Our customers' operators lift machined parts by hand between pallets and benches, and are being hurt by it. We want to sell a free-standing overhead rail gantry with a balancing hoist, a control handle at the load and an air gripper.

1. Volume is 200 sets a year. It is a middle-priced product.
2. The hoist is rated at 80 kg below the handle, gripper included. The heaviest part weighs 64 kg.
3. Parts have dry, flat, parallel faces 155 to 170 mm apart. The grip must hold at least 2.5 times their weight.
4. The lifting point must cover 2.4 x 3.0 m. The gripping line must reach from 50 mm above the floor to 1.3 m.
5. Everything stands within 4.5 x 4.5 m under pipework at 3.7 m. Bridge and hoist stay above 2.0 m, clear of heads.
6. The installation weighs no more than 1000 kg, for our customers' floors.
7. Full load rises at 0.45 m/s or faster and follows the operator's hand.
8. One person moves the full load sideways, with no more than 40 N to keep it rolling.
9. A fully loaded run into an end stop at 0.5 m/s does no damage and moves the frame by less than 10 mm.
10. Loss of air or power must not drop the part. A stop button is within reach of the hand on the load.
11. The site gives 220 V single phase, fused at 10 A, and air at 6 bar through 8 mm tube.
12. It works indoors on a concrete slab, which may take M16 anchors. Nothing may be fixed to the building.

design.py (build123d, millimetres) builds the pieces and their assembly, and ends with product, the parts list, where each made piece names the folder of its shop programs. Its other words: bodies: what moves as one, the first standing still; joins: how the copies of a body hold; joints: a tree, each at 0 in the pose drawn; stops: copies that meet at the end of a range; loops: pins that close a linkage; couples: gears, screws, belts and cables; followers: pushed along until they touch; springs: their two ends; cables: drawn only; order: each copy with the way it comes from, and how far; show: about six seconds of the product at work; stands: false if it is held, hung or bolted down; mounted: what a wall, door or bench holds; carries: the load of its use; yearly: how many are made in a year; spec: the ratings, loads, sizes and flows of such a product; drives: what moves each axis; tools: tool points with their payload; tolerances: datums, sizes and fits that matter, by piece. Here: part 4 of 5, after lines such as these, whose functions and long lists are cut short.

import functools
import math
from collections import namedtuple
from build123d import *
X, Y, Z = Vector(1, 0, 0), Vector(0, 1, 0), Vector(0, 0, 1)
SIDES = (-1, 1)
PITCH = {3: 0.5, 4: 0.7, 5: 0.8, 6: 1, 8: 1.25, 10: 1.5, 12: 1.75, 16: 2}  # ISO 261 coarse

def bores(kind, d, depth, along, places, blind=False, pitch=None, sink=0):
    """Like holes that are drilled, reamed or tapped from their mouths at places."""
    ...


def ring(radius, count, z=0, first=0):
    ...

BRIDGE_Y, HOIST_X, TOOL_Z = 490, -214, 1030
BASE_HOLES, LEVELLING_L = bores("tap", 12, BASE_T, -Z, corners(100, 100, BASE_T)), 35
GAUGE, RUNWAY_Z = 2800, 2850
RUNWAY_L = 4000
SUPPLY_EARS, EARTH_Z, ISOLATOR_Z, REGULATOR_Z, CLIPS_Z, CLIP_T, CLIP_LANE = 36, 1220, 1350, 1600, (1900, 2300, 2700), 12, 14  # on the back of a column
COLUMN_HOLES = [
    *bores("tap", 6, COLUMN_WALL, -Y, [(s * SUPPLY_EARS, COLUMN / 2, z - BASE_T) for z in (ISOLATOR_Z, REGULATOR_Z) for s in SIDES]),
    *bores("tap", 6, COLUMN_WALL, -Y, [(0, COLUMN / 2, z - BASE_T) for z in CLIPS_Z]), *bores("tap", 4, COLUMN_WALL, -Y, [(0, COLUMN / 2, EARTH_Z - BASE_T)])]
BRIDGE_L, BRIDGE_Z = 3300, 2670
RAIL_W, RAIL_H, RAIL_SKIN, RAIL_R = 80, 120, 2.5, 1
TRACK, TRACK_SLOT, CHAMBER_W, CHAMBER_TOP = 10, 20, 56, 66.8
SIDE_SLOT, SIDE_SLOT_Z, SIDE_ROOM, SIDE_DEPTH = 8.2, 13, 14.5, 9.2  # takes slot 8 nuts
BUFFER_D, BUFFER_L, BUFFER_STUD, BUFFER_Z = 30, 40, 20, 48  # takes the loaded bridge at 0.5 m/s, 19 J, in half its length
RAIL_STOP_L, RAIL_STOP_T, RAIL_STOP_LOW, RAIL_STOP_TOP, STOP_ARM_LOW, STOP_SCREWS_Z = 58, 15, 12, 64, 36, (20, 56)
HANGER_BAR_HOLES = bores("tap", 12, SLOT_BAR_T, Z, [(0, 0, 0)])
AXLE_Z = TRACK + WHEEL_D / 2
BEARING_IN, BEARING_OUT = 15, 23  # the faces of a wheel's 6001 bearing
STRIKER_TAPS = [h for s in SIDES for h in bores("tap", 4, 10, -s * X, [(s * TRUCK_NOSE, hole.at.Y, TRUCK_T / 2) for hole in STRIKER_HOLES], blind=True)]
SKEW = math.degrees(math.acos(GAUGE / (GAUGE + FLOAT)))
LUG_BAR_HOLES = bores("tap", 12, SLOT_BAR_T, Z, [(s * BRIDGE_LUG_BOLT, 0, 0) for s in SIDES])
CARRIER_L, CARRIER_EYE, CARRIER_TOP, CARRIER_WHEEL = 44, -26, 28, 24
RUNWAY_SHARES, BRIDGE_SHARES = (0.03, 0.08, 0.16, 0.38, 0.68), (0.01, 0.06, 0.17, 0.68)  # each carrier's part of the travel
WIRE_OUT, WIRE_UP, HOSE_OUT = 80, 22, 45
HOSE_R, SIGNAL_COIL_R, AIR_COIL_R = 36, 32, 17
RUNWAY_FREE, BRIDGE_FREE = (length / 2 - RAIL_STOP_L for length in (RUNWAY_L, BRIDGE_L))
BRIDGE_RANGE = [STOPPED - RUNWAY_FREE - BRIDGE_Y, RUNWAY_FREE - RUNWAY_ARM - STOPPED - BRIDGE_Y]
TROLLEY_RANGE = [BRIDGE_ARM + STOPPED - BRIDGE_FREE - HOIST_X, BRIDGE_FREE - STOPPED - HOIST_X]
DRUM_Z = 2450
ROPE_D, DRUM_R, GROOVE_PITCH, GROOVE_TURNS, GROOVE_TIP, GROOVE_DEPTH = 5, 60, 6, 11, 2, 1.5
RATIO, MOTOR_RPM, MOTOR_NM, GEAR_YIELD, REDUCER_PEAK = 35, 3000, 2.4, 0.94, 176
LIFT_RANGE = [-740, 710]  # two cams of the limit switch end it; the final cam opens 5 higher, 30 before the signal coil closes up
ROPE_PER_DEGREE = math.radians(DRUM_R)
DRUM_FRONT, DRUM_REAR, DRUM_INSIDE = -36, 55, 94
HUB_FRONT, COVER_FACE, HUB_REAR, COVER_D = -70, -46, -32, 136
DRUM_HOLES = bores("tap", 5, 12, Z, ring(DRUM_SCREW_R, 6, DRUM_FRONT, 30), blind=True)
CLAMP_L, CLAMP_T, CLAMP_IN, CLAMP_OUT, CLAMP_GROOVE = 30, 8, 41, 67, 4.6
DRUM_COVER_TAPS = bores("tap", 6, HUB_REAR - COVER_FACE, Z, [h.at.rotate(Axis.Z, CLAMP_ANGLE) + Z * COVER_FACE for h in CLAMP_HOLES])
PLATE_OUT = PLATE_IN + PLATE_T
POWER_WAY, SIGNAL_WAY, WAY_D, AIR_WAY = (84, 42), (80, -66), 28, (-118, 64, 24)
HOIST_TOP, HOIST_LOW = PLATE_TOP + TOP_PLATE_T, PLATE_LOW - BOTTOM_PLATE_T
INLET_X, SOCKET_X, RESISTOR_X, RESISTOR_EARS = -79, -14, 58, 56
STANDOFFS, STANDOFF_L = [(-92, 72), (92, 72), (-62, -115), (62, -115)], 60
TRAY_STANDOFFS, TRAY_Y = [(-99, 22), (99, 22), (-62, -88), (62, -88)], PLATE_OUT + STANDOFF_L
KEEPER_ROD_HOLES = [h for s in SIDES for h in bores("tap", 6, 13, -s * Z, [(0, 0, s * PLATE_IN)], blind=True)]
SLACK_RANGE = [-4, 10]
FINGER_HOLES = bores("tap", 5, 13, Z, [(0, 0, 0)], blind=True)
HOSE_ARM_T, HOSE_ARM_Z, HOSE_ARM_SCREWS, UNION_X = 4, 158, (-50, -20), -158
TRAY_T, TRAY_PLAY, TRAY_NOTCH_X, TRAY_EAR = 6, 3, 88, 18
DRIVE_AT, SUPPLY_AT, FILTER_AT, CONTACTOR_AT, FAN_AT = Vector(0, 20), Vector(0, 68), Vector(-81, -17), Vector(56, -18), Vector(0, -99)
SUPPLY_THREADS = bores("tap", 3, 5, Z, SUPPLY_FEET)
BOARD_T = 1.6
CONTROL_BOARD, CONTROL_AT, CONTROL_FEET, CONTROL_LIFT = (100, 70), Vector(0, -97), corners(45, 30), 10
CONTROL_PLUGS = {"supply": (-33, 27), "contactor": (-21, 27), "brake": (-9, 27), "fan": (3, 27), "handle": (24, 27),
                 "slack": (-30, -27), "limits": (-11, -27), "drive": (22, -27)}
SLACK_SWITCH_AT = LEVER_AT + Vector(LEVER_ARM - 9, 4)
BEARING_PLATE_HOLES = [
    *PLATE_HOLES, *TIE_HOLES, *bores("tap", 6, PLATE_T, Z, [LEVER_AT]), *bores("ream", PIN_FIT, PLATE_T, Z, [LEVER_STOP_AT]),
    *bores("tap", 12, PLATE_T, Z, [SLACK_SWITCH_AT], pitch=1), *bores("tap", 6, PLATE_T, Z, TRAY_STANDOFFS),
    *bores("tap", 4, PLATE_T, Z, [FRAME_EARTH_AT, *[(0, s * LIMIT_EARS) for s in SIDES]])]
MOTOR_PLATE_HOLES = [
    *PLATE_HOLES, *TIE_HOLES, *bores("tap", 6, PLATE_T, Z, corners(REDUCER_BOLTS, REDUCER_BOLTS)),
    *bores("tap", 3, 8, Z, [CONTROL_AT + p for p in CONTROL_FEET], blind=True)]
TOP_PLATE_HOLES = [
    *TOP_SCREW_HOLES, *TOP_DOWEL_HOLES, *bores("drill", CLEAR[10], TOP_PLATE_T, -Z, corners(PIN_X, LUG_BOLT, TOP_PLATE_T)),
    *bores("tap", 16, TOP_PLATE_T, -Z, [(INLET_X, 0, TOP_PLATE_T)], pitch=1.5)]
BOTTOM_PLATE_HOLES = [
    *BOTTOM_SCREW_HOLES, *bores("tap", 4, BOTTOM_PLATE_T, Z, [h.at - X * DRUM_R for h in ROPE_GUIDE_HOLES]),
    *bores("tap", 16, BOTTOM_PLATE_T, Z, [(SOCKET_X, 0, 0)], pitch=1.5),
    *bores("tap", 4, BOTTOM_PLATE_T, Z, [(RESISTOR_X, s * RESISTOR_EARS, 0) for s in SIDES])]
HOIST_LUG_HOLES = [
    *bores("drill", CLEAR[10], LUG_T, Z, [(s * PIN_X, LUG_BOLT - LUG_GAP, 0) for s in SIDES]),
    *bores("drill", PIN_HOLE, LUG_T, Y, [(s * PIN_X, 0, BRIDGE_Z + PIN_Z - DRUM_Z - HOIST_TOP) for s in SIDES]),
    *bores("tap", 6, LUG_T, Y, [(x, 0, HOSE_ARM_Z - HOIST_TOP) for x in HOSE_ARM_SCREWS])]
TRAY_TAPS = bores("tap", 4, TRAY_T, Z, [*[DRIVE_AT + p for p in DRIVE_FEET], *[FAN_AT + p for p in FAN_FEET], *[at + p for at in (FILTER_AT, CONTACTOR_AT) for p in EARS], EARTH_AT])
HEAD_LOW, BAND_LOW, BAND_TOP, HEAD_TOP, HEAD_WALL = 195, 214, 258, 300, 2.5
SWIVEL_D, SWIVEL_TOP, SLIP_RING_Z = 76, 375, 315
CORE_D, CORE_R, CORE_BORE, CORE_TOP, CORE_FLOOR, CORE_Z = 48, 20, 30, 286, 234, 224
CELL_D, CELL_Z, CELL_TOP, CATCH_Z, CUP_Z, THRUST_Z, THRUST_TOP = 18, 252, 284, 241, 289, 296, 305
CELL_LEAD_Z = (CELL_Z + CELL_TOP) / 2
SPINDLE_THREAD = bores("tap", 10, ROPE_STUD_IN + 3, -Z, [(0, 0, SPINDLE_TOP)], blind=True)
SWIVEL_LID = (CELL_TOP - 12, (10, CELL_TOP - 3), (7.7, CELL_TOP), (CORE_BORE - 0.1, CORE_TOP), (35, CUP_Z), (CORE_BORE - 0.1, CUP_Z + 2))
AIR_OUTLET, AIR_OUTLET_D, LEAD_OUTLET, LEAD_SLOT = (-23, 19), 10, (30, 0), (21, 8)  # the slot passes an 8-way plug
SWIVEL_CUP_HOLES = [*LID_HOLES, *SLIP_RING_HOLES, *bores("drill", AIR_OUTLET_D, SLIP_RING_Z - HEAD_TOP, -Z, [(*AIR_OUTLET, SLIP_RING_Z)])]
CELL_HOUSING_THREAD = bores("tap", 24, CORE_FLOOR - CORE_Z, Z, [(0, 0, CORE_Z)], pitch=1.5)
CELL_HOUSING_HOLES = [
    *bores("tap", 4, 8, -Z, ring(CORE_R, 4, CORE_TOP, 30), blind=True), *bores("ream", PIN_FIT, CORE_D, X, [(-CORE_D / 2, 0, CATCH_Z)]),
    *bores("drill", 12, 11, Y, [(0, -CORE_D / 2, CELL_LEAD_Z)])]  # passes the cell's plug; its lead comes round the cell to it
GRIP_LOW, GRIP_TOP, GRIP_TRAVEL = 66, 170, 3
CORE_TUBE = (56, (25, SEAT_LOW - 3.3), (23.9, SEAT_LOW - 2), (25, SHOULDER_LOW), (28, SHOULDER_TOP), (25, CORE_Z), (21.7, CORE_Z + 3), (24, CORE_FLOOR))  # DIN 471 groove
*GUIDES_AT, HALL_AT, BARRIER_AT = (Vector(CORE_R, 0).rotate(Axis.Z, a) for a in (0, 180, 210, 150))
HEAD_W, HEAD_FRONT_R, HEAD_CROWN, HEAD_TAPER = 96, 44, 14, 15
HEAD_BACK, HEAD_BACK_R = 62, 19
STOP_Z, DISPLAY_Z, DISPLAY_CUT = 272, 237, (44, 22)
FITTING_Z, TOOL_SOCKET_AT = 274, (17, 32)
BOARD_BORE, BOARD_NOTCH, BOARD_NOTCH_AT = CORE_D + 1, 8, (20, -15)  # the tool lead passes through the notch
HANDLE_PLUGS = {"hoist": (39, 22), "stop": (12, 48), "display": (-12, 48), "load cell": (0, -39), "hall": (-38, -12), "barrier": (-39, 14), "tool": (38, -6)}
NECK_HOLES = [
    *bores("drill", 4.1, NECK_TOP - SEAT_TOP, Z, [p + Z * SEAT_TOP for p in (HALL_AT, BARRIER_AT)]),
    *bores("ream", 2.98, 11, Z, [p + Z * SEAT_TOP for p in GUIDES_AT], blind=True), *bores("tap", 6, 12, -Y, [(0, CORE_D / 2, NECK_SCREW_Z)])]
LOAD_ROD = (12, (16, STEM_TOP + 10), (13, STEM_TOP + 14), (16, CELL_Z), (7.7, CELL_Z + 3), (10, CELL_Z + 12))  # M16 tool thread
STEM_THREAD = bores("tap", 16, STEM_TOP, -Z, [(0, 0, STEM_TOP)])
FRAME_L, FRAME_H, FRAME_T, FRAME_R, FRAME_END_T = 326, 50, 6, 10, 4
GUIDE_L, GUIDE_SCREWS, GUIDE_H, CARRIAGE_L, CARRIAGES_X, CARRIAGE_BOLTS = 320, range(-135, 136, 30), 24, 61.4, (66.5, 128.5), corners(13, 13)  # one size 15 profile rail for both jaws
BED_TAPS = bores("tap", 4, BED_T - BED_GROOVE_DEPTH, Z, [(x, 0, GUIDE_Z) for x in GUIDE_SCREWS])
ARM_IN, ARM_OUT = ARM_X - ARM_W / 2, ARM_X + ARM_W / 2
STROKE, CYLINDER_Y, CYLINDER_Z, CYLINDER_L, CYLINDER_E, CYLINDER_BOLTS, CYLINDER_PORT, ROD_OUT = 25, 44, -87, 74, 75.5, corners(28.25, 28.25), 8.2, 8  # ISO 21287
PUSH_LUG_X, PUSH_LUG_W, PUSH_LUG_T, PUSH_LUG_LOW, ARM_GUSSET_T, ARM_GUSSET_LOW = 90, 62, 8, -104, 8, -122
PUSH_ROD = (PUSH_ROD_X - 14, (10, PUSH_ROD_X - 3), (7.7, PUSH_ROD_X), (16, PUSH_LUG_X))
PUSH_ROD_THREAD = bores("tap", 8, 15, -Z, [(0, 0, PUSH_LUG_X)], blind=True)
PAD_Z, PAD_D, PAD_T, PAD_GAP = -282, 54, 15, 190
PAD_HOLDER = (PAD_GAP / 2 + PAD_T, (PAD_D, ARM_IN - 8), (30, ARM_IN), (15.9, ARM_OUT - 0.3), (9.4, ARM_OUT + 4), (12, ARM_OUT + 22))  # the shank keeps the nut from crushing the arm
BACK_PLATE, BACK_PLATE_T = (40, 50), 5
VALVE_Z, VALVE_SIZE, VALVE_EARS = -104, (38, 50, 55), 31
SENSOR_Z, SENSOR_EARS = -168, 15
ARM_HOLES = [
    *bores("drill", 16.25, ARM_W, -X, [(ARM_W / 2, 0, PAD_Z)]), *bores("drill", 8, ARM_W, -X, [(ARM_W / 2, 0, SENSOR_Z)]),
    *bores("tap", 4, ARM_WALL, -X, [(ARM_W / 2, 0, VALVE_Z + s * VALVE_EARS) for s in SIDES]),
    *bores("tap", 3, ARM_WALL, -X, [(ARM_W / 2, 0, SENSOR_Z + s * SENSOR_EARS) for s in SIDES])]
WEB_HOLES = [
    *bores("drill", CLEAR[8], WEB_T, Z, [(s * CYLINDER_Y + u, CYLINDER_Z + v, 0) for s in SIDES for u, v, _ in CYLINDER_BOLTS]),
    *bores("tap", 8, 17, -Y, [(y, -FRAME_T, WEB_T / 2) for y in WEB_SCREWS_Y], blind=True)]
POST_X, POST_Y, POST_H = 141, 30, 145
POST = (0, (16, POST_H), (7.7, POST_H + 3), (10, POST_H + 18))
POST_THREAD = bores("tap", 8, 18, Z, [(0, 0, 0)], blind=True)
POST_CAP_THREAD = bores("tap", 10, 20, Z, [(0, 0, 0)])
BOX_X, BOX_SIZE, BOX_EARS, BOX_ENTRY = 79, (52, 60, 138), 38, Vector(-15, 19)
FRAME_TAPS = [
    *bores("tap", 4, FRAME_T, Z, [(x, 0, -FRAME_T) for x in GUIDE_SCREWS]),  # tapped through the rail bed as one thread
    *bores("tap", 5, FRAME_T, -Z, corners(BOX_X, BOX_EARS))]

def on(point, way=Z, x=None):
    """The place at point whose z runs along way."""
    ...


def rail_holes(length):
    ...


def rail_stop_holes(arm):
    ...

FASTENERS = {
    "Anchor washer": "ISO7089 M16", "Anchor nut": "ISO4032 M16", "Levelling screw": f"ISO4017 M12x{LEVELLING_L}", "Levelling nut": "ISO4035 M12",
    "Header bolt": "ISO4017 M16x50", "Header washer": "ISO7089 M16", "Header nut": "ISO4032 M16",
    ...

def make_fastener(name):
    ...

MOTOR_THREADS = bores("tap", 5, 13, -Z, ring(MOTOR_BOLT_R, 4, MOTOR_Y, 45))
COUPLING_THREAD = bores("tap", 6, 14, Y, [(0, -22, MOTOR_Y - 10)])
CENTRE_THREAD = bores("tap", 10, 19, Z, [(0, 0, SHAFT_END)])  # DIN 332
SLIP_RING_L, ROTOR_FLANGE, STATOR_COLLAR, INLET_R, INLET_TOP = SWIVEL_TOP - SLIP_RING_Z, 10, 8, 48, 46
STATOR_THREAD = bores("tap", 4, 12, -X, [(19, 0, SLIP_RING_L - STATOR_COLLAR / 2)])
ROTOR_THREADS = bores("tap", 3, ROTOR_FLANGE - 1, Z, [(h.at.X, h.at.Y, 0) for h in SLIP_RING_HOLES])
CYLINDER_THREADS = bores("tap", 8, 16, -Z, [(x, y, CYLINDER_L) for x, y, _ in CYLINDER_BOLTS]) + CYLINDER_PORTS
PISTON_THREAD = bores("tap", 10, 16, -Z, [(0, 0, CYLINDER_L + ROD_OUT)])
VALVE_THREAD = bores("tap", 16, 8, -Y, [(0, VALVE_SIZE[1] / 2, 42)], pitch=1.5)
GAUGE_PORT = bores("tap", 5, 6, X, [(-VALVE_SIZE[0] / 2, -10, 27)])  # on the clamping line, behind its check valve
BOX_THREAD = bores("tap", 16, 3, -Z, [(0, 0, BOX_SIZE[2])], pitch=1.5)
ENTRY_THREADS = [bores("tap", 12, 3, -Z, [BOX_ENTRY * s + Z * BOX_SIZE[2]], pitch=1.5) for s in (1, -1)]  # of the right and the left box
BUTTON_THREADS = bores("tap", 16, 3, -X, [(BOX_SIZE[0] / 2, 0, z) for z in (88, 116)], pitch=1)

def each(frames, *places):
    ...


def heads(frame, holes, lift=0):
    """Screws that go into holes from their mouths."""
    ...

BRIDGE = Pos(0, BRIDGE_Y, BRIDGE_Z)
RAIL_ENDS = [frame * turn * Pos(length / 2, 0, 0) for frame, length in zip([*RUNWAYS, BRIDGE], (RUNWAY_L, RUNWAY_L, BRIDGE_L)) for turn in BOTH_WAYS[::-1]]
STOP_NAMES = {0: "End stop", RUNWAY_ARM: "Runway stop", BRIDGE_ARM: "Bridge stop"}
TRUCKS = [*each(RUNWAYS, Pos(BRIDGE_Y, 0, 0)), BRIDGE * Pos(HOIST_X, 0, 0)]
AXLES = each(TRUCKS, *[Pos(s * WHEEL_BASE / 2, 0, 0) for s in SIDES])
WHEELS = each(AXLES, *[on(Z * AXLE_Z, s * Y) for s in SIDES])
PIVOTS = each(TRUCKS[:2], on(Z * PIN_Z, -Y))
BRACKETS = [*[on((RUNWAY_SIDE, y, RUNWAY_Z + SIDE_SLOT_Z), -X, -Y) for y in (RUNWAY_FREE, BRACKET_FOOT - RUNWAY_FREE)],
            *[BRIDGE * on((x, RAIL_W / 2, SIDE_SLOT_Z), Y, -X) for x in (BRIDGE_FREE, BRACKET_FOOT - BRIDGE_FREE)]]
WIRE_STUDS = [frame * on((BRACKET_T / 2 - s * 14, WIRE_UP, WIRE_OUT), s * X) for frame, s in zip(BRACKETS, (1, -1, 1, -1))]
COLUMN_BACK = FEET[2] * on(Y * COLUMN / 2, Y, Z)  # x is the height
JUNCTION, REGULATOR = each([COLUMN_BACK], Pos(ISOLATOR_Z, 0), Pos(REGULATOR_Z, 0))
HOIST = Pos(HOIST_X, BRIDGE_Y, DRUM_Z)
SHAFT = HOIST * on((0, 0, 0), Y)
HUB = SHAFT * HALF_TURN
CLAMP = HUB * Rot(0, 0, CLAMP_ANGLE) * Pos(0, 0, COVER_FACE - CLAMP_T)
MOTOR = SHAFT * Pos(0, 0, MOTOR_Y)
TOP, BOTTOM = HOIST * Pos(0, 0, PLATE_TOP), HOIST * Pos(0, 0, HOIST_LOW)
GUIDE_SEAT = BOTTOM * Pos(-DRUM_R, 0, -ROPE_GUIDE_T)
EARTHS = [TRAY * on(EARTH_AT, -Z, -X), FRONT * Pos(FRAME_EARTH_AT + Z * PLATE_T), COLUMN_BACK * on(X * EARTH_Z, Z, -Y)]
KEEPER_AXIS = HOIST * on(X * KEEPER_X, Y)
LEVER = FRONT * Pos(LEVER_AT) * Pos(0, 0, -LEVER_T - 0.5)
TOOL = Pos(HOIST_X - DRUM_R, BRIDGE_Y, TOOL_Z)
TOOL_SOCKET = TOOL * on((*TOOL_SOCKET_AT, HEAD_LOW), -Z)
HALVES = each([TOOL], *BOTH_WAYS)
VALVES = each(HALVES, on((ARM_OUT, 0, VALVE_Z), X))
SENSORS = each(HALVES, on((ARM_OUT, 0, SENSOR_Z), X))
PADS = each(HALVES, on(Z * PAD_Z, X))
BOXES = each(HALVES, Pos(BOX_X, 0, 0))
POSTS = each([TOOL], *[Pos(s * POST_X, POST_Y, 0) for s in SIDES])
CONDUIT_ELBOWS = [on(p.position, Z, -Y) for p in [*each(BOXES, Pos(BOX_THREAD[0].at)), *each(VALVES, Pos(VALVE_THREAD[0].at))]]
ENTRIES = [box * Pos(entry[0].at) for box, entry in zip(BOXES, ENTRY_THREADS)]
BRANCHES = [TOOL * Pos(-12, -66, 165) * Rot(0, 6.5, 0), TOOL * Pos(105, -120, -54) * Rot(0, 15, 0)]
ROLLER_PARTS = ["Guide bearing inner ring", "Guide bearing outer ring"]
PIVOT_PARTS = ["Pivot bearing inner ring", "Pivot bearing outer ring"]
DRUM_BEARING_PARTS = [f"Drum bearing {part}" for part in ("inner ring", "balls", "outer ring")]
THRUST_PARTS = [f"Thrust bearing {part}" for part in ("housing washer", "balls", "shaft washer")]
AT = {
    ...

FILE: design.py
    "Push rod": each(HALVES, on((0, CYLINDER_Y, CYLINDER_Z), X)),
    "Push rod shim": each(HALVES, on((PUSH_LUG_X + PUSH_LUG_T, CYLINDER_Y, CYLINDER_Z), X)),
    "Push rod screw": each(HALVES, on((PUSH_LUG_X, CYLINDER_Y, CYLINDER_Z), X)),
    "Pad holder": PADS,
    "Pad": each(PADS, Pos(0, 0, PAD_GAP / 2)),
    "Pad back plate": each(PADS, Pos(0, 0, ARM_OUT)),
    "Pad nut": each(PADS, Pos(0, 0, ARM_OUT + BACK_PLATE_T)),
    "Jaw valve": VALVES,
    "Pressure switch": [p for valve in VALVES for p in heads(valve, GAUGE_PORT)],
    "Valve screw": each(VALVES, *[Pos(0, s * VALVE_EARS, 3) for s in SIDES]),
    "Work sensor": SENSORS,
    "Sensor screw": each(SENSORS, *[Pos(0, s * SENSOR_EARS, 11) for s in SIDES]),
    "Post": POSTS,
    "Post cap": each(POSTS, Pos(0, 0, POST_H)),
    "Post screw": each(POSTS, on(-Z * FRAME_T, -Z)),
    "Right button box": BOXES[:1],
    "Left button box": BOXES[1:],
    "Tool lead gland": ENTRIES[:1],
    "Tool air fitting": ENTRIES[1:],
    "Box screw": each(BOXES, *[Pos(0, s * BOX_EARS, 3) for s in SIDES]),
    "Push button": [p for box in BOXES for p in heads(box, BUTTON_THREADS)],
    "Conduit elbow": CONDUIT_ELBOWS,
    "Conduit branch": BRANCHES,
}


def placed(name, piece=None):
    piece = piece or make_fastener(FASTENERS[name])
    return [place * piece for place in AT[name]]


# ================================================================ Pieces
def copies(*names):
    return [f"{name}-{k + 1}" for name in names for k in range(len(AT[name]))]


def share(name, k, among):
    """The copies of a piece that belong to the k-th of several like assemblies."""
    count = len(AT[name]) // among
    return copies(name)[k * count:(k + 1) * count]


def shares(names, k, among):
    return [copy for name in names for copy in share(name, k, among)]


def place_of(copy):
    name, _, number = copy.rpartition("-")
    return AT[name][int(number) - 1]


def point(frame, *at):
    return (frame * Pos(*at)).position


def female(holes):
    return [{"male": False, "d": h.d, "pitch": h.pitch, "from": h.at, "to": h.at + h.along * h.depth} for h in holes if h.kind == "tap"]


def thread(male, d, low, high, pitch=None):
    return [{"male": male, "d": d, "pitch": pitch or PITCH[d], "from": [0, 0, low], "to": [0, 0, high]}]


def made(material, finish, *names, **threads):
    """Made pieces of one material and finish; a piece with threads is named as a keyword."""
    listed = {**dict.fromkeys(names), **{key.replace("_", " "): value for key, value in threads.items()}}
    return {name: {"folder": name.lower().replace(" ", "_"), "material": material, "finish": finish, **({"threads": cut} if cut else {})} for name, cut in listed.items()}


def bought(name, material, finish, grams, threads=None):
    return {"bought": name, "material": material, "finish": finish, "grams": grams, **({"threads": threads} if threads else {})}


STEEL, WHITE, BLUE, ZINC, BLACK = "mild steel S235", "white paint", "#0c58a8 paint", "zinc steel", "black plastic"
REDUCER = "planetary reducer 35:1, two stages, 80 mm shell, 110 N m, greased, with lip seal"
SERVO = "AC servo motor 220 V 750 W, 3000 rpm, 2.4 N m, with 24 V spring brake 4 N m and multi-turn absolute encoder"
SLIP_RING = "flanged through-bore slip ring 16 x 76 x 60, 8 ways 24 V 2 A, one air passage 10 bar"
GUIDE = "profile rail 15, 320 long, holes at 30, with four low carriages of 11.4 kN"
PIVOT = "spherical plain bearing GE 16, 16 x 30 x 14, PTFE-lined"
LIMITS = "geared rotary cam limit switch 5:1, three cams with positive-opening NC contacts, 24 V 3 A"
MAINS_CONNECTOR = "circular mains connector M16, 2 poles and earth, 250 V 16 A, keyed, panel inlet with screwed coupler and cord grip"
TOOL_CONNECTOR = "circular connector M8, 8 pins, keyed, 30 V 1.5 A, rear-mount panel socket with angled plug"
CYLINDER = "compact air cylinder 63 x 25, inside thread M10"
STOP_UNIT = "emergency stop button 16 mm, 30 mm head, twist release, 2 NC"
CONNECTOR = "circular connector M16, 9 pins, keyed, panel socket with angled plug"
THRUST, DRUM_BEARING = "thrust ball bearing 51103, 17 x 30 x 9", "thin section bearing 80 x 100 x 10, radial, clearance C3, 15 kN"
SMALL_CLIP = bought("shaft circlip DIN 471 12 x 1, groove 11.5 x 1.1", "spring steel", "blackened steel", 0.5)
LARGE_CLIP = bought("shaft circlip DIN 471 25 x 1.2, groove 23.9 x 1.3", "spring steel", "blackened steel", 1.9)

PIECES = {
    **made(STEEL, WHITE, "Gusset", "Cap plate", "Header lower flange", "Header web", "Header upper flange",
           "Beam web", "Beam upper flange", "Beam lower flange", Column=female(COLUMN_HOLES), Base_plate=female(BASE_HOLES)),
    **made(STEEL, ZINC, "Hanger channel", "Hanger spacer", "Hanger plate", "Rail end plate", "Buffer sleeve", "Striker", "Bridge lug", "Wire bracket", "Hose arm", "Slack lever",
           Hanger_slot_bar=female(HANGER_BAR_HOLES), Lug_slot_bar=female(LUG_BAR_HOLES), Slack_weight=female(FINGER_HOLES)),
    **made("structural steel S355", ZINC, "Hanger claw", "Claw washer"),
    **made(STEEL, "blackened steel", "Pad back plate", Hoist_lug=female(HOIST_LUG_HOLES)),
    **made("structural steel S355", "blackened steel", Truck_plate=female(STRIKER_TAPS), Drum=female(DRUM_HOLES)),
    **made(STEEL, BLUE, "Frame end", Gripper_arm=female(ARM_HOLES)),
    **made("structural steel S355", BLUE, "Slider plate", "Arm gusset", "Push lug", Gripper_frame=female(FRAME_TAPS), Rail_bed=female(BED_TAPS)),
    **made("aluminium 6063-T6", "aluminium", Runway=female(rail_holes(RUNWAY_L)), Bridge=female(rail_holes(BRIDGE_L))),
    **made("aluminium 6061-T6", "aluminium", Motor_plate=female(MOTOR_PLATE_HOLES), Bearing_plate=female(BEARING_PLATE_HOLES), Top_plate=female(TOP_PLATE_HOLES),
           Bottom_plate=female(BOTTOM_PLATE_HOLES), Cylinder_web=female(WEB_HOLES), **{name: female(rail_stop_holes(arm)) for arm, name in STOP_NAMES.items()}),
    **made("aluminium 6061-T6", "black anodised", Swivel_cup=female(SWIVEL_CUP_HOLES), Neck=female(NECK_HOLES)),
    **made("aluminium 6061-T6", "dark grey anodised", Post_cap=female(POST_CAP_THREAD)),
    **made("aluminium 5052-H32", "aluminium", Electronics_tray=female(TRAY_TAPS)),
    **made("steel C45", "blackened steel", "Axle", Drum_cover=female(DRUM_COVER_TAPS), Keeper_rod=female(KEEPER_ROD_HOLES),
           Cell_housing=female(CELL_HOUSING_THREAD + CELL_HOUSING_HOLES)),
    **made("steel C45", ZINC, "Rope clamp", Tool_stem=female(STEM_THREAD), Pad_holder=thread(True, 12, PAD_HOLDER[-2][1], PAD_HOLDER[-1][1]),
           Push_rod=female(PUSH_ROD_THREAD) + thread(True, 10, PUSH_ROD[0], PUSH_ROD[1][1])),
    **made("alloy steel 42CrMo4", "blackened steel", Spindle=female(SPINDLE_THREAD), Swivel_lid=thread(True, 10, SWIVEL_LID[0], SWIVEL_LID[1][1]),
           Load_rod=thread(True, 16, LOAD_ROD[0], LOAD_ROD[1][1]) + thread(True, 10, LOAD_ROD[-2][1], LOAD_ROD[-1][1])),  # the bar comes quenched and tempered
    **made("stainless steel 304", "stainless steel", "Centring washer", Core_tube=thread(True, 24, CORE_TUBE[-2][1], CORE_FLOOR, 1.5), Post=female(POST_THREAD) + thread(True, 10, POST[-2][1], POST[-1][1])),
    **made("spring steel", "steel", "Grip spring"),
    **made("PA6", "white plastic", "Wheel"),
    **made("acetal (POM)", BLACK, "Keeper roller", "Grip sleeve", Slack_finger=female(FINGER_HOLES)),
    **made("acetal (POM)", "#e8502a plastic", "Rope guide"),
    **made("TPU", "#a39c62 plastic", "Pad"),
    **made("ABS V0", "#dc421c plastic", "Hoist shell"),
    **made("ABS V0", "#263238 plastic", "Hoist end cap"),
    **made("PA12", "#f04e1e paint", "Head top", "Head base"),
    **made("PA12", "black paint", "Head band"),
    **made("FR4", "green plastic", "Control board", "Handle board"),
    **{name: {"bought": standard} for name, standard in FASTENERS.items()},
    "Buffer bolt": {"bought": FASTENERS["Buffer bolt"], "finish": "blackened steel"},
    **dict.fromkeys(("Wheel bearing inner ring", "Wheel bearing outer ring"), {"bought": "BEARING 6001"}),
    **dict.fromkeys(ROLLER_PARTS, {"bought": "BEARING 626"}),
    **dict.fromkeys(("End bearing inner ring", "End bearing outer ring"), {"bought": "BEARING 6205"}),
    **{name: bought(DRUM_BEARING, "bearing steel", "ground steel", grams) for name, grams in zip(DRUM_BEARING_PARTS, (62.5, 19.3, 69.8))},
    **{name: bought(THRUST, "bearing steel 100Cr6", "ground steel", grams) for name, grams in zip(THRUST_PARTS, (9.6, 6.5, 9.9))},
    "Wheel circlip": SMALL_CLIP, "Keeper circlip": SMALL_CLIP, "Shaft circlip": LARGE_CLIP, "Grip circlip": LARGE_CLIP,
    "Wheel bore circlip": bought("bore circlip DIN 472 28 x 1.2, groove 29.4 x 1.3", "spring steel", "blackened steel", 1.8),
    "Floor anchor": bought("anchor stud M16, set in the concrete floor", "steel", ZINC, 70, thread(True, 16, 0, 45)),
    "Buffer": bought("rubber stop buffer 30 x 40, one stud M8 x 20, 55 Shore A", "rubber NR", "black rubber", 50, thread(True, 8, -BUFFER_STUD, 0)),
    **{name: bought(PIVOT, "bearing steel", "ground steel", grams) for name, grams in zip(PIVOT_PARTS, (25, 19))},
    "Pivot pin": bought("shoulder screw 16 x 40, M12, ISO 7379, 12.9", "alloy steel 12.9", "blackened steel", 112, thread(True, 12, -18, 0)),
    "Pivot spacer": bought("spacer sleeve 16 x 35 x 7", "steel", ZINC, 42),
    "Roller pin": bought("pull-out dowel pin ISO 8735 6 x 35, inside thread M4", "bearing steel", "ground steel", 7),
    "Roller spacer": bought("spacer ring 6 x 9 x 2", "steel", "steel", 0.5),
    "Cable clip": bought("twin clamp for 8 mm cable and hose", "PP", "grey plastic", 9),
    "Festoon carrier": bought("festoon cable trolley for aluminium rail, 20 mm slot, 10 kg", "PA6", "grey plastic", 48),
    "Hose grommet": bought("grommet for 8 mm hose, 12 mm hole, 4 mm panel", "rubber", "black rubber", 1),
    "Wire stud": bought("swage stud M8 for 4 mm wire", "stainless steel", "stainless steel", 26, thread(True, 8, 0, 28)),
    "Rope stud": bought("swage stud M10 for 5 mm wire, 16 kN", "stainless steel", "stainless steel", 44, thread(True, 10, 0, 24)),
    "Isolator box": bought("enclosed isolator switch 250 V 16 A with 10 A fuse, earth terminal and two glands", "PC", "grey plastic", 220),
    "Filter regulator": bought("air filter regulator G1/4, 0.5 to 7 bar, with lockable shut-off valve", "aluminium", "grey paint", 260),
    "Slot nut": bought("T-slot nut for profile, slot 8, M8, steel", "mild steel", ZINC, 12.6, thread(False, 8, -6.4, 1.2)),
    "Air union": bought("reducing push-in bulkhead elbow M14 x 1, 8 to 6 mm tube, 10 bar", "brass", BLACK, 32, thread(True, 14, -18, 0, 1)),
    "Air union nut": bought("panel nut M14 x 1", "brass", "nickel", 3, thread(False, 14, 0, 4, 1)),
    "Side fitting": bought("push-in bulkhead elbow M10 x 1, 4 mm tube, 10 bar", "brass", "nickel", 14, thread(True, 10, -10, 0, 1)),
    "Side fitting nut": bought("panel nut M10 x 1", "brass", "nickel", 2, thread(False, 10, 0, 3, 1)),
    "Switch nut": bought("panel nut M12 x 1", "brass", "nickel", 4, thread(False, 12, 0, 4, 1)),
    "Stop switch nut": bought(STOP_UNIT, "PA6", "grey plastic", 1.5, thread(False, 16, -5.9, -2, 1)),
    "Stop contacts": bought(STOP_UNIT, "PA6", "grey plastic", 5),
    "Reducer shell": bought(REDUCER, "steel", "steel", 2900, female(MOTOR_THREADS)),
    "Reducer carrier": bought(REDUCER, "steel", "ground steel", 1200, female(CENTRE_THREAD)),
    "Reducer coupling": bought(REDUCER, "steel", "ground steel", 400, female(COUPLING_THREAD)),
    "Motor stator": bought(SERVO, "aluminium", "black paint", 1750),
    "Motor rotor": bought(SERVO, "steel", "ground steel", 750),
    "Motor brake": bought(SERVO, "steel", "dark grey paint", 700),
    "Motor encoder": bought(SERVO, "PBT", BLACK, 120),
    "Drum key": bought("parallel key DIN 6885 A 8 x 7 x 32", "steel C45", "steel", 13),
    "Lever pivot screw": bought("shoulder screw 8 x 6, M6, ISO 7379, 12.9", "alloy steel 12.9", "blackened steel", 10, thread(True, 6, -11, 0)),
    "Push rod screw": bought("shoulder screw 10 x 10, M8, ISO 7379, 12.9", "alloy steel 12.9", "blackened steel", 20, thread(True, 8, -13, 0)),
    "Push rod shim": bought("shim washer DIN 988 10 x 16 x 1.5", "spring steel", "steel", 1.4),
    "Proximity switch": bought("inductive proximity switch M12 x 1, 24 V, NPN, 4 mm", "brass", "nickel", 25, thread(True, 12, 0, 42, 1)),
    "Limit switch case": bought(LIMITS, "PA6", "yellow plastic", 130),
    "Limit switch shaft": bought(LIMITS, "stainless steel", "stainless steel", 16),
    **dict.fromkeys(("Shell standoff", "Tray standoff"), bought(
        "hexagon standoff M6 x 60, male and female", "steel", ZINC, 40, thread(True, 6, -12, 0) + thread(False, 6, STANDOFF_L - 13, STANDOFF_L))),
    "Board standoff": bought("hexagon standoff M3 x 10, male and female", "brass", "nickel", 2, thread(True, 3, -6, 0) + thread(False, 3, CONTROL_LIFT - 6.5, CONTROL_LIFT)),
    "Servo drive": bought("servo drive 220 V 750 W, 5.5 A, 17 A peak, RS-485, with brake chopper, brake output and two-channel safe torque off", "aluminium", "dark grey paint", 1200),
    "Power supply": bought("enclosed power supply 24 V 50 W, 2.2 A, 99 x 82 x 30", "aluminium", "aluminium", 230, female(SUPPLY_THREADS)),
    "Mains filter": bought("mains filter 250 V 10 A", "steel", "nickel", 140),
    "Contactor": bought("mini contactor 250 V 12 A, coil 24 V 3 W", "PA6", "grey plastic", 200),
    "Fan": bought("axial fan 60 x 60 x 25, 24 V 2 W, 38 m3/h", "PBT", BLACK, 64),
    "Earth terminal": bought("ring terminal M4, 1.5 mm2", "copper", "tin", 1),
    "Braking resistor": bought("braking resistor 50 ohm 100 W in an aluminium case, with thermal cut-out", "aluminium", "aluminium", 140),
    "Mains inlet": bought(MAINS_CONNECTOR, "brass", "nickel", 22, thread(True, 16, -8, 0, 1.5)),
    "Mains coupler": bought(MAINS_CONNECTOR, "PA6", BLACK, 25),
    "Tool socket": bought(TOOL_CONNECTOR, "brass", "nickel", 7, thread(True, 8, -HEAD_WALL, 4, 1)),
    "Tool plug": bought(TOOL_CONNECTOR, "PA6", BLACK, 6),
    "Tool socket nut": bought("panel nut M8 x 1", "brass", "nickel", 1, thread(False, 8, 0, 3, 1)),
    "Tool lead gland": {"bought": "GLAND M12"},
    "Tool air fitting": bought("push-in bulkhead union M12 x 1.5, 4 mm tube, 10 bar", "brass", "nickel", 12, thread(True, 12, -8, 0, 1.5)),
    "Coil socket": bought(CONNECTOR, "brass", "nickel", 20, thread(True, 16, -8, 0, 1.5)),
    "Coil plug": bought(CONNECTOR, "PA6", BLACK, 22),
    "Swivel bush": bought("wrapped bush 16 x 18 x 10, PTFE-lined", "bronze", "bronze", 4),
    "Rod bush": bought("wrapped bush 16 x 18 x 15, PTFE-lined", "bronze", "bronze", 6),
    "Grip guide pin": bought("dowel pin ISO 8734 3 x 20, hardened", "bearing steel", "ground steel", 1.1),
    "Slip ring stator": bought(SLIP_RING, "aluminium", "black anodised", 340, female(STATOR_THREAD)),
    "Slip ring rotor": bought(SLIP_RING, "aluminium", "black anodised", 240, female(ROTOR_THREADS)),
    "Load cell": bought("inline load cell 200 kg, 18 x 32, 2 mV/V, M10 both ends", "stainless steel", "stainless steel", 45, thread(False, 10, 0, 14) + thread(False, 10, 18, 32)),
    "Stop switch": bought(STOP_UNIT, "PA6", BLACK, 5, thread(True, 16, -9.5, -0.5, 1)),
    "Stop button": bought(STOP_UNIT, "PA6", "red plastic", 6),
    "Display": bought("OLED panel display 0.96 inch, 5 V, I2C, with two keys, self-adhesive bezel", "PC", "dark grey plastic", 14),
    "Hall probe": bought("linear Hall sensor probe 4 mm, 5 V", "stainless steel", "stainless steel", 2),
    "Light barrier": bought("reflex light barrier sensor 4 mm, 24 V, NPN", "stainless steel", "stainless steel", 2),
    "Reflector": bought("plug-in retroreflector, 3/16 inch head, 3 mm stem", "acrylic", "clear", 0.1),
    "Spring seat washer": bought("support washer DIN 988 25 x 35 x 2", "spring steel", "steel", 7),
    "Stem pin": bought("spring pin ISO 8752 5 x 30", "spring steel", "blackened steel", 3),
    "Guide rail": bought(GUIDE, "bearing steel", "ground steel", 455),
    "Guide carriage": bought(GUIDE, "bearing steel", "ground steel", 140, female(bores("tap", 4, 5, -Z, [(x, y, GUIDE_H) for x, y, _ in CARRIAGE_BOLTS]))),
    "Cylinder body": bought(CYLINDER, "aluminium", "aluminium", 807, female(CYLINDER_THREADS)),
    "Piston rod": bought(CYLINDER, "stainless steel", "stainless steel", 98, female(PISTON_THREAD)),
    "Reed switch": bought("clip-in reed switch for a cylinder's T-groove, 24 V", "PA6", BLACK, 3),
    "Air elbow": bought("one-way flow control elbow G1/8, 6 mm tube, 10 bar", "PBT", BLACK, 20, thread(True, 9.73, -6, 0, 0.907)),
    "Jaw valve": bought("double solenoid valve 5/3, spring-centred, exhaust centre, 24 V 1 W, with pilot check valves and silencer", "aluminium", "aluminium", 280, female(VALVE_THREAD + GAUGE_PORT)),
    "Pressure switch": bought("miniature pressure switch M5, 24 V, 10 bar, closes at 5.6 bar and opens at 5.3 bar, each within 0.1 bar", "brass", "nickel", 15, thread(True, 5, -4, 0)),
    "Work sensor": bought("diffuse photoelectric sensor 24 V, NPN, 100 mm", "PBT", BLACK, 15),
    "Arm plug": bought("ribbed tube plug 50 x 35", "LDPE", BLACK, 9),
    **{f"{side} button box": bought(f"push button enclosure 52 x 60 x 138, two holes, with {holds}", "PC", "light grey plastic", grams, female(BOX_THREAD + BUTTON_THREADS + entry))
       for side, holds, grams, entry in zip(("Right", "Left"), ("terminals", "terminals and air tee"), (150, 160), ENTRY_THREADS)},
    "Push button": bought("panel push button 16 mm, momentary, 24 V 3 A", "PA6", BLACK, 14, thread(True, 16, -15, 0, 1)),
    "Conduit elbow": bought("conduit elbow M16 for 12 mm conduit", "PA6", BLACK, 12, thread(True, 16, -6, 0, 1.5)),
    "Conduit branch": bought("push-on Y-piece for 12 mm conduit", "PA6", BLACK, 8),
}

# ================================================================ Bodies, joins and joints
TRUCK_PARTS = ("Truck plate", "Striker", "Striker screw", "Axle", "Wheel bearing inner ring", "Wheel circlip", "Guide bearing inner ring", "Roller spacer", "Roller pin", "Drop pin")
RAIL_END_PARTS = ("Rail end plate", "End plate screw", "Rail stop screw", "Buffer", "Buffer sleeve", "Buffer bolt", "Buffer nut")
PIN_PARTS = ("Truck bolt", "Truck nut")
JAW_PARTS = ("Slider plate", "Guide carriage", "Slider screw", "Gripper arm", "Arm gusset", "Push lug", "Arm plug", "Piston rod", "Push rod", "Push rod shim", "Push rod screw",
             "Pad holder", "Pad", "Pad back plate", "Pad nut", "Jaw valve", "Valve screw", "Pressure switch", "Work sensor", "Sensor screw")
JAWS = ("right jaw", "left jaw")
TRUCK_BODIES = ("left truck", "right truck", "trolley")
WASHERS = ("lower washer", "upper washer")
CARRIERS = [f"carrier {k + 1}" for k in range(len(AT["Festoon carrier"]))]

BODIES = {
    "gantry": copies("Base plate"),
    **{body: [*shares(TRUCK_PARTS, k, 3), f"Pivot bearing outer ring-{k + 1}"] for k, body in enumerate(TRUCK_BODIES[:2])},
    "bridge": [*copies("Bridge", "Bridge lug", "Lug slot bar", "Bridge lug bolt", "Pivot pin", "Pivot spacer", "Pivot washer", "Pivot nut", "Bridge stop"), "End stop-3", "Pivot bearing inner ring-1",
               *shares(RAIL_END_PARTS, 2, 3), *shares(("Wire bracket", "Hose grommet", "Wire stud", "Wire nut", "Slot nut", "Slot bolt"), 1, 2)],
    "floating ring": ["Pivot bearing inner ring-2"],
    "trolley": [*shares(TRUCK_PARTS, 2, 3), *copies("Earth terminal")[:2], *copies("Earth screw")[:2], *copies(
        *PIN_PARTS, "Limit switch case", "Limit switch screw", "Tray standoff",
        "Hoist shell", "Hoist end cap", "Shell insert", "Cap screw", "Motor plate", "Bearing plate", "Top plate", "Bottom plate", "Top plate screw", "Frame dowel",
        "Bottom plate screw", "Hoist lug", "Hoist lug bolt", "Hoist lug nut", "Hose arm", "Hose arm screw", "Air union", "Air union nut", "Reducer shell", "Reducer screw",
        "Motor stator", "Motor brake", "Motor encoder", "Motor screw", "Drum bearing inner ring", "Drum bearing balls", "End bearing outer ring", "Keeper rod", "Keeper circlip",
        "Rope guide", "Rope guide screw", "Tie screw", "Lever pivot screw", "Lever stop pin", "Proximity switch", "Switch nut", "Shell standoff", "Tray screw", "Shell washer", "Shell screw",
        "Electronics tray", "Servo drive", "Power supply", "Mains filter", "Contactor", "Fan", "Unit screw", "Supply screw", "Fan screw",
        "Braking resistor", "Resistor screw", "Control board", "Board standoff", "Board screw", "Mains inlet", "Mains coupler", "Coil socket", "Coil plug")],
    "drum": copies("Drum", "Drum cover", "Drum key", "Drum screw", "Reducer carrier", "Drum bearing outer ring", "End bearing inner ring", "Shaft circlip", "Rope clamp", "Rope clamp screw",
                   "Limit drive screw", "Limit switch shaft"),
    "rotor": copies("Motor rotor", "Reducer coupling", "Coupling screw"),
    "keeper": copies("Keeper roller"),
    "slack lever": copies("Slack lever", "Slack finger", "Slack weight", "Lever screw"),
    "swivel head": copies("Spindle", "Rope stud", "Rope lock nut", *THRUST_PARTS[1:], "Slip ring stator", "Slip ring set screw"),
    "handle": [*share("Conduit elbow", 0, 2), *copies(
        "Swivel cup", "Swivel lid", "Lid screw", "Swivel bush", THRUST_PARTS[0], "Slip ring rotor", "Slip ring screw", "Cell housing", "Core tube", "Rod bush", "Load cell", "Load rod", "Catch pin",
        "Head top", "Head band", "Head base", "Head screw", "Head insert", "Handle board", "Stop switch", "Stop button", "Stop switch nut", "Stop contacts", "Display",
        "Side fitting", "Side fitting nut", "Neck", "Neck set screw", "Hall probe", "Light barrier", "Grip guide pin", "Spring seat washer", "Grip circlip",
        "Tool stem", "Stem pin", "Stem bolt", "Stem nut", "Gripper frame", "Frame end", "Cylinder web", "Web screw", "Guide rail", "Guide screw", "Cylinder body", "Cylinder screw",
        "Reed switch", "Air elbow", "Post", "Post cap", "Post screw", "Right button box", "Left button box", "Box screw", "Push button", "Tool lead gland", "Tool air fitting",
        "Tool socket", "Tool socket nut", "Tool plug", "Stem lock nut", "Rail bed", "Conduit branch")],  # the branches hang on their conduits
    "grip": copies("Grip sleeve", "Grip magnet", "Reflector"),
    **{body: shares(("Centring washer", "Grip spring"), k, 2) for k, body in enumerate(WASHERS)},
    **{jaw: [*shares(JAW_PARTS, k, 2), f"Conduit elbow-{k + 3}"] for k, jaw in enumerate(JAWS)},
    **{f"wheel {k + 1}": shares(("Wheel", "Wheel bearing outer ring", "Wheel bore circlip"), k, len(WHEELS)) for k in range(len(WHEELS))},
    **{f"roller {k + 1}": [roller] for k, roller in enumerate(copies("Guide bearing outer ring"))},
    **{body: [carrier] for body, carrier in zip(CARRIERS, copies("Festoon carrier"))},
}


def joined(kind, name, *others):
    """Joins each copy of name to its share of the others' copies."""
    return [[copy, other, kind] for k, copy in enumerate(copies(name)) for other in shares(others, k, len(AT[name]))]


JOINS = [
    *joined("weld", "Column", "Base plate", "Cap plate", "Gusset"), *joined("weld", "Base plate", "Gusset"),  # MIG fillets
    *joined("weld", "Header web", "Header lower flange", "Header upper flange"), *joined("weld", "Beam web", "Beam lower flange", "Beam upper flange"),  # in stitches, left and right in turn, so that they stay straight
    *joined("weld", "Gripper frame", "Frame end", "Rail bed"), *joined("weld", "Slider plate", "Gripper arm", "Arm gusset", "Push lug"),
    *joined("weld", "Arm gusset", "Gripper arm", "Push lug"),
    *joined("press", "Truck plate", "Axle", "Roller pin", "Drop pin"), *joined("press", "Wheel", "Wheel bearing outer ring"), *joined("press", "Axle", "Wheel bearing inner ring"),
    *joined("press", "Roller pin", "Guide bearing inner ring"), *joined("snap", "Wheel", "Wheel bore circlip"),
    *joined("snap", "Axle", "Wheel circlip"), *joined("snap", "Keeper rod", "Keeper circlip"), *joined("snap", "Reducer carrier", "Shaft circlip"), *joined("snap", "Core tube", "Grip circlip"),
    *[[f"Truck plate-{n}", f"Pivot bearing outer ring-{n}", "press"] for n in (1, 2)],
    *joined("press", "Top plate", "Frame dowel"), *joined("press", "Bearing plate", "Lever stop pin"),
    *joined("press", "Drum", "Drum bearing outer ring"), *joined("press", "Reducer carrier", "End bearing inner ring"),  # the rings that turn
    *joined("press", "Hoist shell", "Shell insert"), *joined("press", "Head top", "Head insert"),  # knurled, and melted in with an iron
    *joined("press", "Swivel cup", "Swivel bush"), *joined("rests", THRUST_PARTS[2], "Spindle"), *joined("press", "Core tube", "Rod bush"), *joined("press", "Cell housing", "Catch pin"),
    *joined("press", "Neck", "Grip guide pin"), *joined("glue", "Neck", "Hall probe", "Light barrier"), *joined("press", "Grip sleeve", "Grip magnet", "Reflector"), *joined("glue", "Head band", "Display"),
    *joined("press", "Tool stem", "Stem pin"), *joined("press", "Gripper arm", "Arm plug"),
    *joined("glue", "Pad holder", "Pad"), *joined("snap", "Cylinder body", "Reed switch"),
]


def joint(name, kind, parent, child, at, axis, travel=None, **more):
    return {"name": name, "type": kind, "on": parent, "moves": child, "at": at, "axis": axis, **({"range": travel} if travel else {}), **more}


FESTOON = [*[("gantry", "bridge", Y, part, BRIDGE_RANGE) for part in RUNWAY_SHARES], *[("bridge", "trolley", X, part, TROLLEY_RANGE) for part in BRIDGE_SHARES]]
ROPE_EXIT = GUIDE_SEAT.position
JOINTS = [
    joint("bridge", "slide", "gantry", "left truck", point(TRUCKS[0], 0, 0, AXLE_Z), Y, BRIDGE_RANGE),
    joint("skew", "hinge", "left truck", "bridge", PIVOTS[0].position, Z, [-SKEW, SKEW]),  # the pivots also let the bridge sway about its pins
    joint("float", "slide", "bridge", "floating ring", PIVOTS[1].position, X),
    joint("right pivot", "hinge", "floating ring", "right truck", PIVOTS[1].position, Z),
    joint("trolley", "slide", "bridge", "trolley", point(TRUCKS[2], 0, 0, AXLE_Z), X, TROLLEY_RANGE),
    joint("drum", "hinge", "trolley", "drum", HOIST.position, -Y, [round(end / ROPE_PER_DEGREE) for end in LIFT_RANGE]),
    joint("lift", "cord", "trolley", "swivel head", ROPE_EXIT, -Z, LIFT_RANGE),
    joint("swivel", "hinge", "swivel head", "handle", point(TOOL, 0, 0, THRUST_Z), Z),
    *[joint(jaw, "slide", "handle", jaw, point(half, sum(CARRIAGES_X) / 2, 0, -FRAME_T - GUIDE_H / 2), -half.x_axis.direction, [0, STROKE]) for jaw, half in zip(JAWS, HALVES)],
    joint("grip", "slide", "handle", "grip", point(TOOL, 0, 0, (GRIP_LOW + GRIP_TOP) / 2), Z, [-GRIP_TRAVEL, GRIP_TRAVEL]),
    *[joint(body, "slide", "handle", body, at.position, at.z_axis.direction, [0, GRIP_TRAVEL]) for body, at in zip(WASHERS, AT["Centring washer"])],
    joint("rotor", "hinge", "trolley", "rotor", MOTOR.position, -Y),
    joint("keeper", "hinge", "trolley", "keeper", KEEPER_AXIS.position, Y),
    joint("slack lever", "hinge", "trolley", "slack lever", LEVER.position, Y, SLACK_RANGE, holds_by="load"),
    *[joint(f"wheel {k + 1}", "hinge", TRUCK_BODIES[k // 4], f"wheel {k + 1}", point(at, 0, 0, (BEARING_IN + BEARING_OUT) / 2), at.z_axis.direction) for k, at in enumerate(WHEELS)],
    *[joint(f"roller {k + 1}", "hinge", TRUCK_BODIES[k // 2], f"roller {k + 1}", point(at, 0, 0, TRACK / 2), Z) for k, at in enumerate(AXLES)],
    *[joint(body, "slide", parent, body, point(at, 0, 0, TRACK), axis, [part * end for end in travel])
      for body, at, (parent, _, axis, part, travel) in zip(CARRIERS, AT["Festoon carrier"], FESTOON)],
]

LOOPS = [{"between": ["gantry", "right truck"], "type": "slot", "at": point(axle, 0, 0, TRACK / 2), "axis": Z, "along": Y} for axle in AXLES[2:4]]
COUPLES = [
    {"follows": "lift", "drive": "drum", "ratio": ROPE_PER_DEGREE, "drum": "Drum-1"},
    {"follows": "rotor", "drive": "drum", "ratio": RATIO, "between": ["Reducer coupling-1", "Reducer carrier-1"], "unit": True},
    *[{"follows": body, "drive": drive, "ratio": part, "cable": True} for body, (_, drive, _, part, _) in zip(CARRIERS, FESTOON)],
]
STOPS = [{"joint": name, "at": at, "between": pair} for name, at, *pair in [
    *[(name, at, f"Striker-{n}", f"Buffer-{n}") for name, travel, first in (("bridge", BRIDGE_RANGE, 1), ("bridge", BRIDGE_RANGE, 3), ("trolley", TROLLEY_RANGE, 5)) for n, at in enumerate(travel, first)],
    *[("skew", s * SKEW, "Pivot bearing inner ring-2", "Bridge lug-4") for s in SIDES],
    ("grip", -GRIP_TRAVEL, "Grip sleeve-1", "Spring seat washer-1"), ("grip", GRIP_TRAVEL, "Grip sleeve-1", "Neck-1"),
    *[("slack lever", at, "Slack lever-1", "Lever stop pin-1") for at in SLACK_RANGE]]]


# ================================================================ Rope, cables and hoses
def bent(d, *legs):
    """Points and directions along straight runs whose corners are bent at 3.5 diameters. A leg is a body, its place, and corners in that place."""
    spots = [(body, point(frame, *at)) for body, frame, *run in legs for at in run]
    ways = [b - a for (_, a), (_, b) in zip(spots, spots[1:])]
    through = [[*spots[0], ways[0].normalized()]]
    for k, ((body, at), before, after) in enumerate(zip(spots[1:], ways, ways[1:])):
        room = min(before.length * (0.5 if k else 1), after.length * (0.5 if k < len(ways) - 2 else 1))
        reach = min(3.5 * d * math.tan(math.radians(before.get_angle(after) / 2)), room)
        for way, side in ((before.normalized(), -1), (after.normalized(), 1)):
            if (at + way * side * reach - through[-1][1]).length > 0.5:
                through.append([body, at + way * side * reach, way])
    if (spots[-1][1] - through[-1][1]).length < 0.5:
        through.pop()
    return through + [[*spots[-1], ways[-1].normalized()]]


def coiled(start, end, out, turns, body_at, crowd=0):
    """A helix from start to end that begins at out from its axis, left-handed if turns is negative; crowd closes its turns toward the end."""
    steps, axis, through = round(abs(turns) * 4), Axis((0, 0, 0), end - start), []
    for k in range(steps + 1):
        t = k / steps
        centre, spoke = start + (end - start) * (t + crowd * t * (1 - t)), out.rotate(axis, 360 * turns * t)
        way = axis.direction.cross(spoke) * 2 * math.pi * turns + (end - start) * (1 + crowd * (1 - 2 * t))
        through.append([body_at(centre), centre + spoke, way.normalized()])
    return through


def looped(hooks, drops, along):
    """A cable that hangs from hook to hook, each a body and a point."""
    through = [[*hooks[0], along]]
    for (body_a, a), (body_b, b), drop in zip(hooks, hooks[1:], drops):
        middle, half = (a + b) / 2, (b - a).dot(along) / 2 - 38
        swing = along * (0.55 * half) + along.cross(Z) * 28
        rise = min(0.3 * drop, 1.2 * swing.length)
        steep, flank = along * half * 0.45 - Z * drop, along * half * 0.9 - Z * drop
        through += [[body_a, a + along * 38 - Z * 34, steep.normalized()], [body_a, middle - swing + Z * (rise - drop), flank.normalized()],
                    [body_b, middle - Z * drop, swing.normalized()], [body_b, middle + swing + Z * (rise - drop), (flank + Z * 2 * drop).normalized()],
                    [body_b, b - along * 38 - Z * 34, (steep + Z * 2 * drop).normalized()], [body_b, b, along]]
    return through


def nearest(hooks, along):
    return lambda at: min(hooks, key=lambda hook: abs((hook[1] - at).dot(along)))[0]


def cable(d, through, finish="black rubber"):
    return {"d": d, "finish": finish, "through": through}


def in_hoist(d, *run, finish="black rubber"):
    return cable(d, bent(d, ("trolley", HOIST, *run)), finish)


def in_handle(d, *run, finish="black rubber"):
    return cable(d, bent(d, ("handle", TOOL, *run)), finish)


def to_board(plug, start, lane, y):
    """From y = start along a lane of the signal way, behind the control board at y, and into its plug."""
    x, z = SIGNAL_WAY[0] + 6 * lane[0], SIGNAL_WAY[1] + 6 * lane[1]
    u, v = CONTROL_AT.X - CONTROL_PLUGS[plug][0], CONTROL_AT.Y + CONTROL_PLUGS[plug][1]
    return (x, start, z), (x, y, z), (u, y, v), (u, PLATE_OUT + CONTROL_LIFT + BOARD_T, v)


def to_plug(plug, z, pin=0):
    x, y = HANDLE_PLUGS[plug]
    return (x + 2 * pin, y, z), (x + pin, y, BAND_LOW + BOARD_T)


def rope():
    anchor = [("drum", CLAMP, (DRUM_R, CLAMP_L / 2, CLAMP_T - ROPE_D / 2), (DRUM_R, -CLAMP_L / 2 - 2, CLAMP_T - ROPE_D / 2)),
              ("drum", HUB, *[ring(DRUM_R + 1, 1, z, a)[0] for a, z in ((20, COVER_FACE - 3), (-20, DRUM_FRONT + 3), (-30, DRUM_FRONT + 3.2))])]
    wraps = coiled(point(SHAFT, 0, 0, DRUM_FRONT + 0.25 * GROOVE_PITCH), point(SHAFT, 0, 0, 0), Z * -DRUM_R, -5.75, lambda at: "drum")
    fall = [["trolley", ROPE_EXIT, -Z], ["swivel head", point(AT["Rope stud"][0], 0, 0, 40), -Z]]
    return [cable(ROPE_D, part, "stainless steel") for part in (bent(ROPE_D, *anchor) + wraps, [["trolley", point(HOIST, -DRUM_R, 0, 0), -Z], fall[0]], fall)]


def festoons():
    eyes = [(body, point(at, 0, 0, CARRIER_EYE)) for body, at in zip(CARRIERS, AT["Festoon carrier"])]
    runway, bridge = eyes[:len(RUNWAY_SHARES)], eyes[len(RUNWAY_SHARES):]
    corner, inlet = (TRUCK_BODIES[0], point(BRACKETS[3], 100, -40, 170)), ("trolley", point(HOIST, INLET_X - 60, 0, 186))
    eye_z, lift = RUNWAY_Z + CARRIER_EYE, CLIP_T / 2
    mains = [*bent(8, ("gantry", JUNCTION, (63, 0, 25), (100, 0, 25)), ("gantry", REGULATOR, (-90, 34, 25), (90, 34, 25)),
                   ("gantry", COLUMN_BACK, (CLIPS_Z[0] - 80, CLIP_LANE, lift), (eye_z, CLIP_LANE, lift)),
                   ("gantry", RAIL_ENDS[1], (5, 100, CARRIER_EYE), (5, 0, CARRIER_EYE), (-RAIL_STOP_L, 0, CARRIER_EYE))),
             *looped([*runway, corner], (680, 610, 570, 520, 400), -Y), *bent(8, ("bridge", BRACKETS[3], (100, -39, 100), (100, -39, -RAIL_W / 2), (66, -39, -RAIL_W / 2))),
             *looped([*bridge, (inlet[0], inlet[1] - X * 40)], (365, 365, 300, 340), X),
             *bent(8, ("trolley", HOIST, (INLET_X - 60, 0, 186), (INLET_X, 0, 186), (INLET_X, 0, HOIST_TOP + 40)))]
    hang = (WIRE_UP - HOSE_R + 6, WIRE_OUT)
    air = [*bent(8, ("gantry", REGULATOR, (0, 0, 54), (0, 0, 85), (80, 0, 85)), ("gantry", COLUMN_BACK, (CLIPS_Z[0] - 80, -CLIP_LANE, lift), (RUNWAY_Z + SIDE_SLOT_Z, -CLIP_LANE, lift)),
                 ("gantry", BRACKETS[0], (-70, 0, HOSE_OUT + 90), (-70, 0, HOSE_OUT), (12, 0, HOSE_OUT))),
           *coiled(point(BRACKETS[0], 90, *hang), point(BRACKETS[0], RUNWAY_FREE - BRIDGE_Y + 40, *hang), Z * HOSE_R, -30.25, nearest([*runway, ("bridge", BRIDGE.position)], Y), -0.5),
           *bent(8, ("bridge", BRACKETS[3], (50, 122, -50), (70, 122, HOSE_OUT), (70, 0, HOSE_OUT), (-12, 0, HOSE_OUT))),
           *coiled(point(BRACKETS[3], -85, *hang), point(BRACKETS[3], -1150, *hang), Z * HOSE_R, -16.5, nearest([*bridge, inlet], X), -0.75),
           *bent(8, ("trolley", HOIST, (UNION_X, 70, HOSE_ARM_Z), (UNION_X, 20, HOSE_ARM_Z)))]
    wires = [cable(4, bent(4, (body, a, (0, 0, 64)), (body, b, (0, 0, 64))), "stainless steel") for body, a, b in (("gantry", *WIRE_STUDS[:2]), ("bridge", *WIRE_STUDS[2:]))]
    earth = bent(3, ("gantry", JUNCTION, (-63, 0, 25), (-75, 0, 25)), ("gantry", EARTHS[2], (0, 28, 2.6), (0, 17, 2.6)))
    return [cable(8, mains), cable(8, air, "#1c46c8 plastic"), *wires, cable(3, earth, "green rubber")]


def coils():
    def half(at):
        return "trolley" if at.Z > (DRUM_Z + HOIST_LOW + TOOL_Z + SWIVEL_TOP) / 2 else "swivel head"

    outlet = SLIP_RING_Z + INLET_TOP
    signal = [["trolley", point(BOTTOM, SOCKET_X, -16, -17.6), -Y],
              *coiled(ROPE_EXIT - Z * 20, point(TOOL, 0, 0, SWIVEL_TOP + 14), Y * -SIGNAL_COIL_R, 19.75, half, 0.55),
              ["swivel head", point(TOOL, 0, INLET_R, outlet), -Z]]
    signal[-1:-1] = [["swivel head", point(TOOL, x, y, SWIVEL_TOP + z), way] for x, y, z, way in ((0, -34, 11, -X), (-38, 6, 8, Y), (-18, 46, 6, (X - Z * 0.3).normalized()))]
    air = [*bent(6, ("trolley", AT["Air union"][0], (0, -10, 18), (0, -95, 18))),
           *coiled(point(HOIST, UNION_X - 2, 0, 40), point(HOIST, UNION_X - 2, 0, -130), Y * -AIR_COIL_R, 3, half)[:-1],
           *coiled(point(HOIST, UNION_X - 2, 0, -130), point(TOOL, -64, 0, SWIVEL_TOP + 20), Y * -AIR_COIL_R, 21, half, 0.35),
           ["swivel head", point(TOOL, -INLET_R, 0, outlet), -Z]]
    return [cable(5.5, signal), cable(6, air)]


def hoist_wiring():
    drive_y = -TRAY_Y - TRAY_T - 30
    return [
        in_hoist(7, (INLET_X, 0, HOIST_TOP - 14), (INLET_X, 0, 76), (-POWER_WAY[0], -40, POWER_WAY[1]), (-POWER_WAY[0], -130, POWER_WAY[1]), (-POWER_WAY[0], -130, FILTER_AT.Y + 28)),  # inlet to filter
        in_hoist(5, (-58.5, -133, -36), (33.5, -133, -36)),  # filter to contactor
        in_hoist(4, (-58.5, -137, 0), (-42, -137, 0), (-42, -137, 27)),  # filter to 24 V supply
        in_hoist(3, (-66, -137, -45), (-66, -137, -52), (-46, -145.4, -57), (-46, -145.4, -65), finish="green rubber"),  # earth of the tray
        in_hoist(3, (-80, -124, -45), (-80, -124, -55), (-80, -90.6, -55), (-80, -90.6, -65), finish="green rubber"),  # earth of the frame
        in_hoist(5, (78.5, -127, -22), (103, -127, -22), (103, drive_y, -22), (103, drive_y, -2), (81, drive_y, -2)),  # contactor to drive
        in_hoist(6, (81, drive_y, 48), (103, drive_y, 48), (103, -140, 48), (84, -105, 48), (84, 172, 48), (17, 172, 48), finish="orange rubber"),  # motor
        in_hoist(5, (81, drive_y, 36), (103, drive_y, 36), (103, -140, 36), (84, -105, 36), (84, 180, 36), (70, 226, 46), (14, 226, 46), finish="green rubber"),  # encoder
        in_hoist(4, (81, drive_y, -48), (100, drive_y, -48), (100, -112, -48), (90, -112, -95), (74, -100, -72), (74, -58, -72), (68, -64, -136), (68, -50, -136)),  # braking resistor
        in_hoist(3, (-36, -118, 34), (-36, -104, 34), (68, -104, 34), (68, -91, 10), (68, -91, -40), (70, -104, -52), *to_board("supply", -100, (-1, 1), 114)),
        in_hoist(3, (72, -120, -47), *to_board("contactor", -120, (0, 1), 118)),
        in_hoist(3, (17, 176, 43), (60, 176, 43), (60, 176, -57), (60, 134, -57), *to_board("brake", 0, (0, 0), 134)[2:]),
        in_hoist(3, (30, -138, -74), *to_board("fan", -138, (0, 0), 122)),
        in_hoist(4, (SOCKET_X, 0, HOIST_LOW + 14), (SOCKET_X, 0, -100), *to_board("handle", 20, (-1, -1), 138)),
        in_hoist(3, (SLACK_SWITCH_AT.X, -120, SLACK_SWITCH_AT.Y), (SLACK_SWITCH_AT.X, -133, SLACK_SWITCH_AT.Y), *to_board("slack", -133, (-1, 0), 126)),
        in_hoist(4, (12, -106, -25), (12, -106, -58), *to_board("limits", -106, (0, -1), 118)),
        in_hoist(4, (81, drive_y, -34), (104, drive_y, -34), (104, -125, -34), *to_board("drive", -110, (1, 0), 130)),
    ]


def handle_wiring():
    (air_x, air_y), gland, union, notch = AIR_OUTLET, BOX_ENTRY + X * BOX_X, BOX_ENTRY - X * BOX_X, Vector(BOARD_NOTCH_AT) * 1.06
    return [
        in_handle(4, (*LEAD_OUTLET, SLIP_RING_Z), (*LEAD_OUTLET, 280), *to_plug("hoist", 240)),
        *[in_handle(2, (s * 4.4, HEAD_BACK - 32, STOP_Z - 6.7), (s * 4.4, HEAD_BACK - 32, 250), *to_plug("stop", 232, 2 * s)) for s in SIDES],  # two cores to each contact
        in_handle(2, (0, -CELL_D / 2, CELL_LEAD_Z), *to_plug("load cell", CELL_LEAD_Z)),
        in_handle(2, (-12, HEAD_BACK - 7, DISPLAY_Z), *to_plug("display", DISPLAY_Z)),
        *[in_handle(1.5, at + Z * HEAD_LOW, at + Z * 216, at * 1.5 + Z * 223, at * 1.5 + Z * 240, *to_plug(plug, 240)) for at, plug in ((HALL_AT, "hall"), (BARRIER_AT, "barrier"))],
        in_handle(3, *to_plug("tool", 246)[::-1], notch + Z * 246, notch + Z * 203, (31, 0, 203), (31, 22, 203), (TOOL_SOCKET_AT[0] + 3, TOOL_SOCKET_AT[1] - 2, 203)),
        cable(3, bent(3, ("handle", TOOL_SOCKET, (18, 0, 17), (28, 0, 17)), ("handle", TOOL, gland + Z * (HEAD_LOW - 17), gland + Z * (BOX_SIZE[2] - 8)))),
        in_handle(4, (air_x, air_y, SLIP_RING_Z - 4), (air_x, air_y, FITTING_Z), (-HEAD_W / 2, air_y, FITTING_Z)),
        in_handle(4, (-62, air_y, FITTING_Z - 8), (-62, air_y, 245), (union.X - 12, union.Y, 195), (union.X, union.Y, 168), (union.X, union.Y, BOX_SIZE[2]), finish="grey rubber"),
    ]
